We supply instruments to spine surgeons, who need slim locking pliers to hold, turn and seat round implant rods.
The pliers must keep their grip when the surgeon lets go, and must stand daily reprocessing.

1. Rods: mostly 5.5 mm in diameter, but also 4.5, 6.0 and 6.35 mm. The user sets the tool for the rod by hand, without tools.
2. Grip: at least 1 kN on each of these rods, from a one-handed squeeze of no more than 200 N. It must then hold by itself, and no force on the jaws may open it.
3. Release: one gloved finger, with no more than 50 N at 1 kN of grip, also when the joints are dry from the steriliser. The jaws should then open by themselves.
4. Opening: at least 18 mm between the tips, at the setting for any of these rods.
5. Access: the foremost 25 mm must pass between bone-screw heads, so it may be no more than 8 mm wide, measured along the rod.
6. Size: at most 240 mm long and 400 g.
7. Cleaning: alkaline washing and steam at 134 °C, for several hundred cycles. A brush or a flush must reach every cavity. Nothing may flake, and no small part may come loose. Whatever comes off for washing must do so without tools.
8. Abuse: users will set it as tight as it goes. That must not leave it bent on any of these rods.
9. Volume: 400 a year. This is a premium instrument; grip and cleaning come before price.
10. Our shop has CNC turning and milling, grinding, welding, polishing and assembly benches. Outside firms forge, cast, mould plastics, cut sheet, heat-treat, coat, and make springs and fasteners to order.

# The design

**What 1 kN on a thin rod asks for**

The wide part of the tool must stay behind the screw heads, so I put the jaw's pivot 55 mm behind the tips and the rod 52.6 mm ahead of the pivot.

Plain pliers with a ratchet are the first candidate. At the 240 mm limit, the middle of the hand is about 140 mm behind the pivot. The squeeze is then 1000 × 52.6 / 140 = 376 N, against 200 N allowed. A screw clamp has the force, but closing from 18 mm onto a 5.5 mm rod takes a dozen turns of a 1 mm thread. A toggle closes in one squeeze, multiplies the force most where it is needed, and locks past its dead centre. I take the toggle.

**Four bars and a screw**

The jaw is a bell crank with its upper pin 29 mm above the pivot. The moving handle hangs on that pin. A 50.3 mm link joins the handle, 19.7 mm from the pin, to the tip of a screw in the fixed handle.

Locked, the line of thrust stands 26° to the body, so its lever about the jaw's pivot is 29 × cos 26° = 26.1 mm. Each kN on the rod puts 52.6 / 26.1 = 2.0 kN through the link and 2.6 kN on the jaw's pivot.

The link's pin stops 0.4 mm past the line, ten times the play in one pivot. At 1 kN, the rod presses the linkage onto its stop with 2000 × (0.4/19.7 + 0.4/50.3) = 57 N. Pushing the jaws apart only raises that.

**How far the screw may go**

One turn moves the heel 1 mm and the seat 52.6 / 29 = 1.8 mm. I estimate that jaws and linkage spring 1.25 mm per kN, so 0.7 turn after contact gives 1 kN. A collar on the screw meets the body 1.4 turns after contact on a 5.5 mm rod, which, less the joints' play, limits the grip to about 1.9 kN. A 6.35 mm rod touches half a turn sooner and can reach about 2.6 kN. That is my worst load case: 5.2 kN in the link and 6.8 kN on the jaw's pivot.

**A seat for four rod sizes**

A round seat fits one rod only. A toothed vee takes them all: the two middle teeth in each nose carry every rod, and the higher outer teeth keep it from rolling out. On a 4.5 mm rod the flats of the noses still stand 0.7 mm apart, so the rod is gripped before they meet.

**A screw that comes out for washing**

Pinning the link to the screw would be the obvious joint, but then the screw could not be removed. Instead its round tip lies in an open seat in the link's heel, and spring and clamp keep it there. The heel bears on the floor of the body's channel. Two small trunnions on the heel run in blind grooves, so the link stays in the body when the screw is out. They enter through an opening that the heel cannot reach once the handle is pinned.

The screw takes 4.7 kN of thrust at worst. In its 3.4 mm neck that is 4700 / 9.1 = 520 MPa.

**Letting go with one finger**

A lever pinned in the moving handle has its toe between the link and the handle, where the toe is also the locking stop. Its tail is 99 mm from its pin and the toe's first lever is 9.6 mm, so 50 N at the finger gives about 515 N on the link. The toe is a rocker of 15 mm radius: it starts with that leverage and ends with a longer throw. Locked, 17 mm remains for the finger between lever and body.

**Pivots that must be hard, and riveted flush**

Flush riveted pins leave no heads to catch gloves, but a rivet must be soft. As a solid 6 mm pin of soft 304 stainless, the jaw's pivot would see 497 MPa in bending and yield at about 400. A thicker pin needs larger eyes.

So I split the job. A hardened sleeve carries the load, and a 2.9 mm rivet of 304 only holds it in. The sleeve has 6800 × 1.52 / 19.5 = 530 MPa in bending, against a yield of about 1350 MPa. The lever's pin carries only 560 N and can be a solid 3.5 mm rivet.

**Steel and process at 400 a year**

Body, jaw, handle, link, lever, screw and sleeves are of 420 stainless, hardened to 48 HRC and passivated. 304 would be too soft for teeth and noses, and plating could flake.

Forging dies do not pay at this volume, so the large pieces are flat and milled from bar. Body and handle are 12 mm thick, with 7.15 mm channels for 7 mm blades. That leaves cheeks of 2.4 mm. The body's nose is thinned to 7 mm. Inside corners take the cutter's radius.

The link is milled with its trunnions. The lever is laser-cut, with a milled toe. Screw, sleeves and rivets are turned, and the sleeves are ground after hardening.

The one bought piece is the return spring, in 301 stainless: 0.7 mm wire, 5.5 mm across, 28 coils. It pulls about 8 N with the jaws open and 13 to 14 N shut.

**Order of assembly**

1. Drop the link's trunnions into the body's grooves and slide the heel back.
2. Hook the spring to the jaw and rivet its small pin. Lower both into the body, fit the jaw's sleeve, then draw the spring onto its rear pin.
3. Pin the lever into the handle. Bring the handle over jaw and link and fit the other two sleeves.
4. Put the three rivets through the sleeves from the far side, and run in the screw.
5. Try lock and release on a gauge rod, then rivet the other pins with shims in the joints and dress them flush.

**Check against the brief**

1. Rods: met. All four sizes lie on the middle teeth, and the knob needs about one turn from the smallest to the largest.
2. Grip: met by estimate from 5.5 mm up, with about 60 N of squeeze for 1 kN; to be tested. In doubt on a 4.5 mm rod, where the collar stops the grip at about 1.0 kN, once the joints' play and the teeth's bite are taken off. A later collar would mend that, but would also load the noses more on a 6.35 mm rod. It must come 0.2 mm later, for 0.2 × 1.8 / 1.25 = 0.3 kN more, with the noses deepened and the pivot hole worked out again for 2.9 kN. One-handed: missed from wide open, where the handle's tail stands about 150 mm from the body and the other hand must start the squeeze. The link's pin must sit farther from the handle's pin, on a shorter link, so that the handle swings less; how far it can go before the handle meets the body has to be worked out, and the reach tried in a small hand, and it costs some squeeze. Holding by itself: met by the toggle's geometry.
3. Release: 23 to 35 N by estimate with lubricated joints. Missed when they are bone dry, at up to about 76 N, so the tool must be lubricated after washing. The brief asks for dry joints, so the lever needs about 1.8 times the leverage, for 76 / 1.8 = 42 N. Its tail, which now travels 20 mm, then needs up to 16 mm more, so the locked handle must stand that much farther from the body, and the new linkage must make up for it in the open reach. Opening by itself: missed with the handle uppermost, where the spring does not lift it near dead centre and the finger must carry it on. A stronger return spring must lift it from the end of the lever's throw; its pull has to be worked out.
4. Opening: met, nearly 20 mm with the screw right home and more at other settings.
5. Access: met, 7 mm wide for the first 32 mm.
6. Size: length met, 216 mm, and 221 mm with the screw backed off to its last 6 mm of thread. Mass is about 350 g by estimate, to be weighed.
7. Cleaning: to be tested. The handle is open through its back. The body's back is closed, so its troughs are brushed from above with the screw out. The screw comes out by hand, and all small pieces are riveted or captive.
8. Abuse: to be tested. With the screw home on a 6.35 mm rod, I expect the noses at up to 0.8 of yield and local yielding at the edge of the body's pivot hole. I expect no lasting bend from one such squeeze, but users will repeat it, so the hole's edge must be worked out for repeated loading, and the body's ears enlarged if it keeps yielding. The later collar would bring the noses to 0.8 × 2.9 / 2.6 = 0.9, hence their extra depth, and the test must be run with both.
9. Volume: met without dies. Price: not costed.
10. Shop: met with its own machines, plus bought laser cutting, hardening and springs.

One more weakness is still open. The opening stop lies only 3 mm off the link's pin: 50 N pulling the open handle further puts about 1.3 kN on it, and a hard pull will dent it. The new linkage must place this stop farther from the pin, and its load be worked out again.

**Too wide for one hand, too stiff when dry**

The changes to linkage, collar with noses, lever and spring are not yet in the model that follows. All four hold up production, since each serves a need of the brief.

design.py (build123d, millimetres) builds the pieces and their assembly, and ends with product, the parts list, where each made piece names the folder of its shop programs. Its other words: bodies: what moves as one, the first standing still; joins: how the copies of a body hold; joints: a tree, each at 0 in the pose drawn; after: joints that move first; holds_by: the pair that keeps a setting, or hand, or load; stops: copies that meet at the end of a range; loops: pins that close a linkage; springs: their two ends; order: each copy with the way it comes from, and how far; show: about six seconds of the product at work; set: formed after fitting; comes_out: pulls right out; along: threaded on before the wire is fixed; yearly: how many are made in a year; spec: the ratings, loads, sizes and flows of such a product.

FILE: design.py
from math import acos, asin, atan2, cos, degrees, hypot, radians, sin, sqrt

from build123d import *


# Flat pieces have their mid-plane at z = 0. Outlines are lists of corners (x, y, radius).
THICK, BLADE = 12, 7  # body and handle; noses, jaw, link and lever
CHANNEL, FLOOR_R = BLADE + 0.15, 0.5  # its corners are round where nothing bears on the floor
SCALLOP_PITCH, SCALLOP_R, CREST_R = 21, 19, 6
NOSE_EDGE_R = 1  # on the jaw and on the body's nose

# Pins: a countersunk head, a journal, and a thinner tail that is riveted and dressed flush; the shoulder keeps the cheeks apart
PIVOT_D, SMALL_D, HOOK_PIN_D = 6, 3.5, 1.5
TAIL_STEP, PIN_PLAY, SINK, LEAD = 1, 0.04, 0.5, 0.15
# A main pivot's journal is a hardened sleeve. Its pin is a soft rivet, whose head lies in the far cheek, clear of the sleeve's foot
SLEEVE_BORE, RIVET_D, RIVET_HEAD, RIVET_PLAY = 3, PIVOT_D - TAIL_STEP, 0.8, 0.1
# Shoulders, below the mid-plane: a sleeve runs on through the shear plane into the far cheek
SHOULDER = {PIVOT_D: 5, SMALL_D: CHANNEL / 2, RIVET_D: RIVET_HEAD - THICK / 2}

# Rod seat, alike in both noses: a toothed vee, centred for a standard 5.5 mm spinal rod
# Rods of 4.5 to 6.5 all lie on the two middle teeth, and the outer ones keep them from rolling out.
ROD_D, SEAT_X, TIP_X, PAD_Y = 5.5, -52.6, -55, 0.9
TEETH, FLUTE_D = [(-2.2, 2), (-0.9, 2.6), (0.9, 2.6), (2.2, 2), (3, PAD_Y)], 2  # crests, from the rod's axis
GROOVE_D, GROOVE_W, GROOVE_Y, GROOVE_PITCH = 6, 0.8, 0.1, 2.6  # two cross grooves part the teeth into three rows
TIP = [(-44, 1.5, 4), (-48, PAD_Y, 3), (TIP_X, PAD_Y, 0), (TIP_X, 4.1, 0)]

# Body: origin on the jaw's pivot
BODY_END, BODY_EDGE_R, EAR_R, EAR_BLEND = 143, 1.5, 8.5, 10
BODY_FRONT = [(0, 0, 0), (-24, -1.7, 100), *[(x, -y, r) for x, y, r in TIP], (-43, -8.7, 25), (-20, -11.3, 100), (74, -9.6, CREST_R)]
BODY_GRIP = (86, -4.6, -9)  # x of the first hollow; y of the corners at hollows and at crests
BODY_REAR = [(138, -8.4, CREST_R), (BODY_END, -8.3, 2), (BODY_END, 3.2, 2), (0, 5.5, 0)]
RAMP_X, RAMP_RUN = -11, 12  # the sides sweep down to the nose
SCREW_Y = -1.6
HEEL_R = 3.5  # the link's heel slides on the channel's floor
CHANNEL_FRONT, CHANNEL_REAR = -7.2, 133
BRIDGE, BORE_TO = (84, 86), 79  # the tap drill runs on through a bridge, which steadies the screw's stem
BODY_CHANNEL = [(CHANNEL_FRONT, BRIDGE[0], SCREW_Y - HEEL_R, 0), (-17, 0, 0, FLOOR_R), (9, 59, -8.4, FLOOR_R),
                (BRIDGE[1], CHANNEL_REAR, -4.9, FLOOR_R)]  # steps (from, to, floor, corner radius)
GUIDE, GUIDE_W, GUIDE_SPAN, GUIDE_R = (45.5, 82), 4, 9.3, 3  # a blind groove in each wall keeps the link's heel down
ENTRY_L, ENTRY_R = 6, 1.5  # the grooves open upward at their front end, which the heel can't reach once the handle is pinned
BODY_ANCHOR = (42.7, -3)  # the spring's rear pin
THREAD_D, PITCH, TAP_DEPTH = 6, 1, 19  # M6, through into the channel

# Jaw, drawn shut: origin on its pivot
CRANK, JAW_EYE, KNUCKLE_EYE, EYE_R = 29, 4.8, 5.5, 4.5  # its two eyes
JAW = [(-5.2, PAD_Y, 2.5), *TIP, (-45, 7, 15), (-7.5, 11, 15), (-KNUCKLE_EYE, CRANK + KNUCKLE_EYE, EYE_R),
       (KNUCKLE_EYE, CRANK + KNUCKLE_EYE, EYE_R), (6, 6, 20), (4, -JAW_EYE, EYE_R), (-3.7, -JAW_EYE, EYE_R)]
JAW_ANCHOR = (3.6, 15.5)  # the spring's front pin
SLIT_AT, SLIT_D, SLIT_W = (9.5, 15), 16, 1  # a sawn slit takes the spring's hook
JAW_OPEN = 25.2

# Handle: origin on its pin in the jaw
HANDLE_FRONT, HANDLE_END, HANDLE_BACK, HANDLE_EDGE_R = -7, 152, 6.5, 2
HANDLE = [(86.5, HANDLE_BACK, CREST_R), (HANDLE_FRONT, HANDLE_BACK, 4.5), (HANDLE_FRONT, -3, 6), (13, -16.5, 9), (90, -9.3, 25),
          (101, -2.6, 15), (HANDLE_END, -1.6, 3), (HANDLE_END, 6.4, 3)]
HANDLE_GRIP = (98.5, 2.4, 6.6)
# The channel is open at both ends and through the back, for flushing; two bridges stop the link's nose and the lever's toe
FLOOR, TAIL_FLOOR, THROUGH = -3.5, 0.3, HANDLE_BACK + 0.2
HANDLE_CHANNEL = [(-11, 105, FLOOR, 0), (-11, 11.5, THROUGH, 0), (15, 31, THROUGH, 0), (34, 86, THROUGH, 0),
                  (76, HANDLE_END + 4, TAIL_FLOOR, 0), (76, 138, 2.4, FLOOR_R)]
TOGGLE_PIN, LEVER_PIN = (16.5, -10.8), (42, -9.5)

# Link: origin on its pin, heel along x
LINK, LINK_EYE_R = 50.3, 5  # both its ends lie in the channels
LINK_NOSE, NOSE_BLEND = (-4.6, -4.4), 3  # opening stop
SOCKET_D, SOCKET_ANGLE = 4, 26  # an open seat for the screw's tip, so that the screw draws straight out
TRUNNION_D, TRUNNION_SPAN = GUIDE_W - 0.3, GUIDE_SPAN - 0.3  # on both sides of the heel; they run in the body's grooves
OVER_CENTRE = 0.4  # locked, the link's pin lies so far past dead centre

# Release lever, in the handle's coordinates: round stations (centre, radius) behind its toe
LEVER_R = 1.75
LEVER = [(LEVER_PIN, 3), ((78, -9), LEVER_R), ((122, -11.2), LEVER_R), ((141, -11.4), LEVER_R)]
# The toe is a rocker that rolls up the link's back: it starts with high leverage and ends with a long throw
ROCKER_AT, ROCKER_R, ROCKER_ANGLE = 7, 15, 30  # its corner along the link's back, its radius and its arc
TOE_HEEL, TOE_REAR, TOE_R = 12.2, 35, 2  # its ends on the link's back and on the floor
LEVER_REST, THROW = 6, 15.6  # degrees that the locked link turns the lever outward; and that the pressed lever throws the link back

# Adjusting screw: along z, origin in its round tip
KNOB_D, KNOB_L, KNOB_GAP, KNOB_CHAMFER = 12, 13, 5, 0.6  # the rim is finely knurled, and drawn plain
BALL_D, NECK_D, NECK_L, STEM_D, THREAD_L, RELIEF_L = SOCKET_D - 0.1, 3.4, 4.5, 4.5, 13.5, 2
COLLAR_D, COLLAR_L = 8, 1.4  # meets the body's end before the clamp can bend the noses
SET = 2.2  # the screw stands so far behind the setting at which the locked seat just touches a 5.5 rod

# Return spring: pulls 3 to 15 N; its coils are drawn as a plain tube
SPRING_D, WIRE_D, COILS = 5.5, 0.7, 28


def heading(p, q):
    return degrees(atan2(q[1] - p[1], q[0] - p[0]))


def span(p, q):
    return hypot(q[0] - p[0], q[1] - p[1])


def polar(p, r, angle):
    return p[0] + r * cos(radians(angle)), p[1] + r * sin(radians(angle))


def turned(p, angle, origin=(0, 0)):
    return polar(origin, hypot(*p), heading((0, 0), p) + angle)


# Locked on the rod, the toggle places the heel; the screw and the open jaw then place handle and link.
ARM, ARM_ANGLE = hypot(*TOGGLE_PIN), heading((0, 0), TOGGLE_PIN)
LOCKED_SPAN = sqrt(ARM**2 - OVER_CENTRE**2) + sqrt(LINK**2 - OVER_CENTRE**2)
HEEL = (sqrt(LOCKED_SPAN**2 - (CRANK - SCREW_Y) ** 2) + SET, SCREW_Y)
LINK_LOCKED = ARM_ANGLE + degrees(asin(OVER_CENTRE / ARM) + asin(OVER_CENTRE / LINK))  # to the handle
KNUCKLE = polar((0, 0), CRANK, 90 - JAW_OPEN)
OPEN_SPAN = span(KNUCKLE, HEEL)
HANDLE_ANGLE = heading(KNUCKLE, HEEL) + degrees(acos((ARM**2 + OPEN_SPAN**2 - LINK**2) / (2 * ARM * OPEN_SPAN))) - ARM_ANGLE
TOGGLE, FULCRUM = turned(TOGGLE_PIN, HANDLE_ANGLE, KNUCKLE), turned(LEVER_PIN, HANDLE_ANGLE, KNUCKLE)
LINK_ANGLE = heading(TOGGLE, HEEL)
SQUEEZE = LINK_LOCKED - (LINK_ANGLE - HANDLE_ANGLE)

# Open, the link's nose meets the handle's floor; locked, the lever's toe lies between that floor and the link's back.
NOSE_R = FLOOR - turned(LINK_NOSE, LINK_ANGLE - HANDLE_ANGLE, TOGGLE_PIN)[1]
LINK_TAPER = degrees(asin((LINK_EYE_R - HEEL_R) / LINK))
LINK_BACK = LINK_LOCKED - LINK_TAPER
ROCKER, TOE_FRONT = turned((ROCKER_AT, LINK_EYE_R), LINK_BACK, TOGGLE_PIN), LINK_BACK + 180 - ROCKER_ANGLE
TOE = [(*turned((TOE_HEEL, LINK_EYE_R), LINK_BACK, TOGGLE_PIN), TOE_R), (*ROCKER, ROCKER_R),
       (*polar(ROCKER, (FLOOR - ROCKER[1]) / sin(radians(TOE_FRONT)), TOE_FRONT), TOE_R), (TOE_REAR, FLOOR, TOE_R)]
LEVER_TIP = LEVER[-1][0]
RELEASE = degrees(asin((TAIL_FLOOR - LEVER_R - LEVER_PIN[1]) / span(LEVER_PIN, LEVER_TIP))) - heading(LEVER_PIN, LEVER_TIP)

SHANK = BODY_END + KNOB_GAP - HEEL[0]
COLLAR, RUN_IN = SHANK - COLLAR_L, KNOB_GAP - COLLAR_L
THREAD_FROM, THREAD_TO = COLLAR - RELIEF_L - THREAD_L, COLLAR - RELIEF_L
BACK_OFF = BODY_END - HEEL[0] - THREAD_FROM  # the screw is off its thread, just before the heel meets the bridge
HOOK = turned(JAW_ANCHOR, -JAW_OPEN)
SPRING_ANGLE = heading(HOOK, BODY_ANCHOR)
SPRING_FROM = polar(HOOK, -(HOOK_PIN_D + WIRE_D) / 2, SPRING_ANGLE)
SPRING_TO = polar(BODY_ANCHOR, (SMALL_D + WIRE_D) / 2, SPRING_ANGLE)
SPRING_L = span(SPRING_FROM, SPRING_TO)


def rounded(corners):
    with BuildSketch() as face:
        with BuildLine():
            FilletPolyline([c[:2] for c in corners], radius=[c[2] for c in corners], close=True)
        make_face()
    return face.sketch


def tapered(p, r, q, s):
    """A bar with round ends, of radius r at p and s at q."""
    way, flare = heading(p, q), degrees(acos((r - s) / span(p, q)))
    with BuildSketch() as face:
        with BuildLine():
            ThreePointArc(polar(p, r, way + flare), polar(p, -r, way), polar(p, r, way - flare))
            Line(polar(p, r, way - flare), polar(q, s, way - flare))
            ThreePointArc(polar(q, s, way - flare), polar(q, s, way), polar(q, s, way + flare))
            Line(polar(q, s, way + flare), polar(p, r, way + flare))
        make_face()
    return face.sketch


def scallops(x, hollow, crest):
    """Corners of three finger hollows and of the two crests between them."""
    return [(x + i * SCALLOP_PITCH / 2, *((crest, CREST_R) if i % 2 else (hollow, SCALLOP_R))) for i in range(5)]


def seat_outline():
    teeth = [(SEAT_X + x, y) for x, y in TEETH]
    with BuildSketch() as face:
        with BuildLine():
            for p, q in zip(teeth, teeth[1:]):
                RadiusArc(p, q, FLUTE_D / 2)
            Polyline(teeth[-1], (SEAT_X, 0), (TIP_X - 1, 0), (TIP_X - 1, teeth[0][1]), teeth[0])
        make_face()
    return face.sketch


def seat():
    """What the rod seat takes out of the jaw; mirrored, out of the body."""
    with BuildPart() as cut:
        extrude(seat_outline(), BLADE, both=True)
        with Locations([(SEAT_X, GROOVE_Y, side * GROOVE_PITCH / 2) for side in (1, -1)]):
            Cylinder(GROOVE_D / 2, GROOVE_W)
    return cut.part


def channel(steps, side):
    """Round-ended steps, milled from the +y or the -y side."""
    with BuildPart() as cut:
        for start, end, floor, corner in steps:
            with BuildPart() as step:
                with BuildSketch(Plane.XZ.offset(-floor)), Locations(((start + end) / 2, 0)):
                    SlotOverall(end - start, CHANNEL)
                extrude(amount=-side * CRANK)
                if corner:
                    fillet(step.edges().filter_by_position(Axis.Y, floor, floor), corner)
    return cut.part


def guide():
    """The grooves for the heel's trunnions, and their entry."""
    start, end = GUIDE
    bottom = Plane.XZ.offset(GUIDE_W / 2 - SCREW_Y)
    with BuildPart() as cut:
        with BuildSketch(bottom), Locations(((start + end) / 2, 0)):
            RectangleRounded(end - start, GUIDE_SPAN, GUIDE_R)
        extrude(amount=-GUIDE_W)
        with BuildSketch(bottom), Locations((start + ENTRY_L / 2, 0)):
            RectangleRounded(ENTRY_L, GUIDE_SPAN, ENTRY_R)
        extrude(amount=-THICK)
    return cut.part


def make_pin(d, length=THICK, step=TAIL_STEP, play=PIN_PLAY):
    """A pin as riveted, head upward; with no play, its hole."""
    r, tail, end = (d - play) / 2, (d - step - play) / 2, length / 2
    sink = SINK + play / 2
    shoulder = [(tail, -SHOULDER[d]), (r, -SHOULDER[d])] if step else []
    with BuildPart() as pin:
        with BuildSketch(Plane.XZ):
            Polygon((0, -end), (tail + sink, -end), (tail, sink - end), *shoulder, (r, end - sink), (r + sink, end), (0, end), align=None)
        revolve(axis=Axis.Z)
    return pin.part


def make_sleeve():
    r, bore, head, top, foot = (PIVOT_D - PIN_PLAY) / 2, SLEEVE_BORE / 2, PIVOT_D / 2 + SINK, THICK / 2, -SHOULDER[PIVOT_D]
    with BuildPart() as sleeve:
        with BuildSketch(Plane.XZ):
            Polygon((bore, foot), (r - LEAD, foot), (r, foot + LEAD), (r, top - head + r), (head, top), (bore + SINK, top), (bore, top - SINK),
                    align=None)
        revolve(axis=Axis.Z)
    return sleeve.part


def body_outline():
    with BuildSketch() as face:
        add(rounded(BODY_FRONT + scallops(*BODY_GRIP) + BODY_REAR))
        Circle(EAR_R)
        fillet([v for v in face.vertices() if abs(hypot(v.X, v.Y) - EAR_R) < 0.01], EAR_BLEND)
    return face.sketch


def body_blank():
    """The body's outline, thinned to the nose, whose edges are rounded up the sweep."""
    foot, brow, front = (RAMP_X - RAMP_RUN, BLADE / 2), (RAMP_X, THICK / 2), TIP_X - 1
    with BuildPart() as blank:
        extrude(body_outline(), THICK / 2, both=True)
        with BuildSketch(Plane.XZ):
            with BuildLine():
                Polyline(brow, (RAMP_X, THICK), (front, THICK), (front, BLADE / 2), foot)
                TangentArc(foot, brow, tangent=(1, 0))
            make_face()
            mirror(about=Plane.XZ)
        extrude(amount=2 * THICK, both=True, mode=Mode.SUBTRACT)
        sides = blank.faces(Select.LAST).filter_by(lambda f: abs(f.normal_at().Z) > 0.5 and f.center().X < RAMP_X)
        fillet([e for e in sides.edges() if abs((e % 0).X) > 0.1 or e.center().X < SEAT_X], NOSE_EDGE_R)
    return blank.part


def make_body():
    with BuildPart() as body:
        extrude(body_outline(), THICK / 2, both=True)
        fillet(body.faces().filter_by(Plane.XY).edges(), BODY_EDGE_R)
        add(body_blank(), mode=Mode.INTERSECT)
        add(seat().mirror(Plane.XZ), mode=Mode.SUBTRACT)
        add(channel(BODY_CHANNEL, 1), mode=Mode.SUBTRACT)
        add(guide(), mode=Mode.SUBTRACT)
        add(make_pin(PIVOT_D, play=0), mode=Mode.SUBTRACT)
        with Locations(BODY_ANCHOR):
            add(make_pin(SMALL_D, play=0), mode=Mode.SUBTRACT)
        with Locations(Plane((BODY_END, SCREW_Y, 0), z_dir=(1, 0, 0))):
            Hole(THREAD_D / 2, TAP_DEPTH)
            Hole((THREAD_D - PITCH) / 2, BODY_END - BORE_TO)
    return body.part


def make_jaw():
    with BuildPart() as jaw:
        extrude(rounded(JAW), BLADE / 2, both=True)
        fillet(jaw.faces().filter_by(Plane.XY).edges(), NOSE_EDGE_R)
        add(seat(), mode=Mode.SUBTRACT)
        with Locations((0, 0), (0, CRANK)):
            Hole(PIVOT_D / 2)
        with Locations(SLIT_AT):
            Cylinder(SLIT_D / 2, SLIT_W, mode=Mode.SUBTRACT)
        with Locations(JAW_ANCHOR):
            add(make_pin(HOOK_PIN_D, BLADE, step=0, play=0), mode=Mode.SUBTRACT)
    return jaw.part


def handle_outline():
    return rounded(HANDLE + scallops(*HANDLE_GRIP)[::-1])


def make_handle():
    with BuildPart() as handle:
        extrude(handle_outline(), THICK / 2, both=True)
        fillet(handle.faces().filter_by(Plane.XY).edges(), HANDLE_EDGE_R)
        add(channel(HANDLE_CHANNEL, -1), mode=Mode.SUBTRACT)
        with Locations((0, 0), TOGGLE_PIN):
            add(make_pin(PIVOT_D, play=0), mode=Mode.SUBTRACT)
        with Locations(LEVER_PIN):
            add(make_pin(SMALL_D, play=0), mode=Mode.SUBTRACT)
    return handle.part


def link_outline():
    with BuildSketch() as face:
        add(tapered((0, 0), LINK_EYE_R, (LINK, 0), HEEL_R))
        add(tapered((0, 0), LINK_EYE_R, LINK_NOSE, NOSE_R))
        fillet(face.vertices().sort_by_distance((LINK_EYE_R, -LINK_EYE_R))[0], NOSE_BLEND)
    return face.sketch


def make_link():
    with BuildPart() as link:
        extrude(link_outline(), BLADE / 2, both=True)
        Hole(PIVOT_D / 2)
        with Locations((LINK, 0)):
            Cylinder(TRUNNION_D / 2, TRUNNION_SPAN)
        with BuildPart(mode=Mode.SUBTRACT):
            with BuildSketch():
                Polygon((LINK, 0), polar((LINK, 0), 2 * HEEL_R, SOCKET_ANGLE), (LINK, 2 * HEEL_R), align=None)
            extrude(amount=SOCKET_D / 2, both=True)
            with Locations((LINK, 0)):
                Sphere(SOCKET_D / 2)
                for angle in (SOCKET_ANGLE, 90):
                    Cylinder(SOCKET_D / 2, 2 * HEEL_R, rotation=(-90, 90 - angle, 0), align=(Align.CENTER, Align.CENTER, Align.MIN))
    return link.part


def lever_outline():
    """The toe is drawn as it lies when locked, and turned with the lever."""
    (x, y), r = LEVER[0]
    toe = rounded([*TOE, (x, y + r, 0), (x, y - r, 0)]).rotate(Axis((x, y, 0), (0, 0, 1)), LEVER_REST)
    with BuildSketch() as face:
        add(toe)
        for front, rear in zip(LEVER, LEVER[1:]):
            add(tapered(*front, *rear))
    return face.sketch


def make_lever():
    with BuildPart() as lever:
        extrude(lever_outline(), BLADE / 2, both=True)
        with Locations(LEVER_PIN):
            Hole(SMALL_D / 2)
    return lever.part


def make_screw():
    ball, neck, stem, crest, knob, c = BALL_D / 2, NECK_D / 2, STEM_D / 2, THREAD_D / 2, KNOB_D / 2, KNOB_CHAMFER
    top, throat = SHANK + KNOB_L, (neck, sqrt(ball**2 - neck**2))
    with BuildPart() as screw:
        with BuildSketch(Plane.XZ):
            with BuildLine():
                ThreePointArc((0, -ball), (ball, 0), throat)
                Polyline(throat, (neck, NECK_L), (stem, NECK_L + stem - neck), (stem, THREAD_FROM), (crest, THREAD_FROM + crest - stem),
                         (crest, THREAD_TO), (stem, THREAD_TO), (stem, COLLAR), (COLLAR_D / 2, COLLAR), (COLLAR_D / 2, SHANK),
                         (knob - c, SHANK), (knob, SHANK + c), (knob, top - c), (knob - c, top), (0, top), (0, -ball))
            make_face()
        revolve(axis=Axis.Z)
    return screw.part


def make_spring():
    r = (SPRING_D - WIRE_D) / 2
    with BuildPart() as spring:
        with BuildSketch(Plane.XY.offset(r)), Locations((r, 0)):
            Circle(WIRE_D / 2)
        revolve(axis=Axis((0, 0, r), (0, 1, 0)), revolution_arc=270)
        split(bisect_by=Plane.XY)
        with Locations((0, 0, 2 * r)):
            Box(WIRE_D, 2 * r, WIRE_D + 0.1)
        mirror(about=Plane.XY.offset(SPRING_L / 2))
        with BuildSketch(Plane.XY.offset(2 * r)):
            Circle(SPRING_D / 2)
            Circle(SPRING_D / 2 - WIRE_D, mode=Mode.SUBTRACT)
        extrude(amount=SPRING_L - 4 * r)
    return spring.part


def point(p):
    return [*p, THICK / 2]


def at(p, angle=0):
    return Location(point(p), (0, 0, angle))


if __name__ == "__main__":
    sleeve, pivot_pin, small_pin = make_sleeve(), make_pin(RIVET_D, step=RIVET_D - SLEEVE_BORE, play=RIVET_PLAY), make_pin(SMALL_D)
    pivots = (0, 0), KNUCKLE, TOGGLE
    assembly = Compound(children=[
        at((0, 0)) * make_body(),  # Body-1
        at((0, 0), -JAW_OPEN) * make_jaw(),  # Jaw-1
        at(KNUCKLE, HANDLE_ANGLE) * make_handle(),  # Handle-1
        at(TOGGLE, LINK_ANGLE) * make_link(),  # Link-1
        at(KNUCKLE, HANDLE_ANGLE) * make_lever(),  # Release lever-1
        at(HEEL) * Rot(Y=90) * make_screw(),  # Adjusting screw-1
        at(SPRING_FROM, SPRING_ANGLE) * Rot(0, 90, 90) * make_spring(),  # Spring-1
        *[at(p) * sleeve for p in pivots],  # Pivot sleeve
        *[at(p) * Rot(X=180) * pivot_pin for p in pivots],  # Pivot pin
        *[at(p) * small_pin for p in (FULCRUM, BODY_ANCHOR)],  # Small pin
        at(HOOK) * make_pin(HOOK_PIN_D, BLADE, step=0),  # Hook pin-1
    ])

STEEL, PIN_STEEL = "stainless steel 420", "stainless steel 304"
SATIN, BRIGHT, UP, DOWN = "satin stainless steel", "polished stainless steel", [0, 0, 1], [0, 0, -1]
TURN, CLAMP = 360 / PITCH, 1900
product = {
    "name": "Surgical rod gripper",
    "yearly": 400,

    "pieces": {
        "Body": {"folder": "body", "material": STEEL, "finish": SATIN,
                 "threads": [{"male": False, "d": THREAD_D, "pitch": PITCH, "from": [BODY_END, SCREW_Y, 0], "to": [CHANNEL_REAR, SCREW_Y, 0]}]},
        "Jaw": {"folder": "jaw", "material": STEEL, "finish": SATIN},
        "Handle": {"folder": "handle", "material": STEEL, "finish": SATIN},
        "Link": {"folder": "link", "material": STEEL, "finish": BRIGHT},
        "Release lever": {"folder": "lever", "material": STEEL, "finish": BRIGHT},
        "Adjusting screw": {"folder": "screw", "material": STEEL, "finish": SATIN,
                            "threads": [{"male": True, "d": THREAD_D, "pitch": PITCH, "from": [0, 0, THREAD_FROM], "to": [0, 0, THREAD_TO]}]},
        "Spring": {"folder": "spring", "material": "stainless spring steel 301"},
        "Pivot sleeve": {"folder": "pivot_sleeve", "material": STEEL, "finish": SATIN},
        # The pins are of annealed, bright-drawn rod, which bears steam and rivets without splitting
        "Pivot pin": {"folder": "pivot_pin", "material": PIN_STEEL, "finish": SATIN, "set": True},
        "Small pin": {"folder": "small_pin", "material": PIN_STEEL, "finish": SATIN, "set": True},
        "Hook pin": {"folder": "hook_pin", "material": PIN_STEEL, "finish": SATIN, "set": True},
    },
    "bodies": {
        "body": ["Body-1", "Pivot sleeve-1", "Pivot pin-1", "Small pin-2", "Spring-1"],
        "jaw": ["Jaw-1", "Hook pin-1"],
        "handle": ["Handle-1", "Pivot sleeve-2", "Pivot sleeve-3", "Pivot pin-2", "Pivot pin-3", "Small pin-1"],
        "link": ["Link-1"],
        "lever": ["Release lever-1"],
        "screw": ["Adjusting screw-1"],
    },
    "joins": [["Pivot pin-1", "Body-1", "stake"], ["Small pin-2", "Body-1", "stake"], ["Hook pin-1", "Jaw-1", "stake"],
              ["Pivot pin-2", "Handle-1", "stake"], ["Pivot pin-3", "Handle-1", "stake"], ["Small pin-1", "Handle-1", "stake"],
              *[[f"Pivot pin-{n}", f"Pivot sleeve-{n}", "stake"] for n in (1, 2, 3)]],
    "joints": [
        # Jaw and handle don't turn all round: the loop leads them through 25 and 77 degrees, and further as the screw is set
        {"name": "jaw", "type": "hinge", "on": "body", "moves": "jaw", "at": point((0, 0)), "axis": UP},
        {"name": "handle", "type": "hinge", "on": "jaw", "moves": "handle", "at": point(KNUCKLE), "axis": [0, 0, -1]},
        # The hand works the handle; its stroke is counted at the link's pin, where both stops lie
        {"name": "squeeze", "type": "hinge", "on": "handle", "moves": "link", "at": point(TOGGLE), "axis": UP, "range": [0, SQUEEZE],
         "after": {"adjust": SET * TURN, "release": -LEVER_REST}},
        # The lever swings free while the tool is open; locked, its toe is pinched, and pressing it throws the link back
        {"name": "release", "type": "hinge", "on": "handle", "moves": "lever", "at": point(FULCRUM), "axis": UP, "range": [-LEVER_REST, RELEASE],
         "holds_by": "hand"},
        # The spring keeps the heel on the screw and loads the thread, which locks itself. Beyond the range the screw leaves the heel and comes out.
        {"name": "adjust", "type": "screw", "on": "body", "moves": "screw", "at": point(HEEL), "axis": [-1, 0, 0], "pitch": PITCH,
         "range": [-BACK_OFF * TURN, RUN_IN * TURN], "after": {"squeeze": 0}, "comes_out": True, "holds_by": ["Adjusting screw-1", "Body-1"]},
    ],
    # The heel's trunnions are captive in the body's grooves; spring and clamp keep its open seat on the screw's tip
    "loops": [{"between": ["link", "screw"], "type": "ball", "at": point(HEEL)},
              {"between": ["body", "link"], "type": "slot", "along": [1, 0, 0], "at": point(HEEL), "axis": UP}],
    "stops": [
        {"joint": "squeeze", "at": 0, "between": ["Link-1", "Handle-1"]},
        {"joint": "squeeze", "at": SQUEEZE, "between": ["Link-1", "Release lever-1"]},
        {"joint": "adjust", "at": RUN_IN * TURN, "between": ["Adjusting screw-1", "Body-1"]},
        {"joint": "release", "at": -LEVER_REST, "between": ["Release lever-1", "Handle-1"]},
        {"joint": "release", "at": RELEASE, "between": ["Release lever-1", "Handle-1"]},
    ],
    "springs": [{"copy": "Spring-1", "from": ["jaw", point(SPRING_FROM)], "to": ["body", point(SPRING_TO)]}],
    "spec": {"size": [216, None, THICK], "work": [{"drive": "squeeze", "by": "hand", "out": "jaw", "travel": 21}],
             "loads": [{"on": "Jaw-1", "newtons": CLAMP, "way": [*polar((0, 0), 1, 90 - JAW_OPEN), 0], "at": point(turned((SEAT_X, ROD_D / 2), -JAW_OPEN))},
                       {"on": "Body-1", "newtons": CLAMP, "way": [0, -1, 0], "at": point((SEAT_X, -ROD_D / 2))},
                       {"joint": "squeeze", "newtons": 250}, {"joint": "release", "newtons": 50}]},
    # The link goes in first, down the grooves' entry and back along them.
    # The spring is drawn out onto its rear pin, and the pins are riveted last, with shims in the joints
    "order": [
        {"put": ["Body-1"]},
        {"put": ["Link-1"], "path": [[GUIDE[0] + ENTRY_L / 2 - HEEL[0], 0, 0], [0, 30, 0]]},
        {"group": "jaw", "steps": [
            {"put": ["Jaw-1"]},
            {"put": ["Spring-1"], "from": [*polar((0, 0), 1, SPRING_ANGLE), 0], "travel": 20},
            {"put": ["Hook pin-1"], "from": UP, "travel": 15}]},
        {"put": ["@jaw"], "path": [[0, 8, 0], [-30, 30, 0]]},
        {"put": ["Pivot sleeve-1", "Small pin-2"], "from": UP, "travel": 15},
        {"group": "handle", "steps": [
            {"put": ["Handle-1"]},
            {"put": ["Release lever-1"], "from": [*polar((0, 0), 1, HANDLE_ANGLE - 90), 0], "travel": 30},
            {"put": ["Small pin-1"], "from": UP, "travel": 15}]},
        {"put": ["@handle"], "from": [0, 1, 0], "travel": 30},
        {"put": ["Pivot sleeve-2", "Pivot sleeve-3"], "from": UP, "travel": 15},
        {"put": ["Pivot pin-1", "Pivot pin-2", "Pivot pin-3"], "from": DOWN, "travel": 15},
        {"put": ["Adjusting screw-1"], "from": [1, 0, 0], "travel": 85},
    ],
    "show": [
        {"move": {"adjust": SET * TURN, "squeeze": 0}, "seconds": 1.2},
        {"move": {"squeeze": SQUEEZE, "release": -LEVER_REST}, "seconds": 2},
        {"move": {"squeeze": SQUEEZE}, "seconds": 0.6},
        {"move": {"release": RELEASE, "squeeze": SQUEEZE - THROW}, "seconds": 0.8},
        {"move": {"release": 0, "squeeze": 0}, "seconds": 1.4},
    ],
}
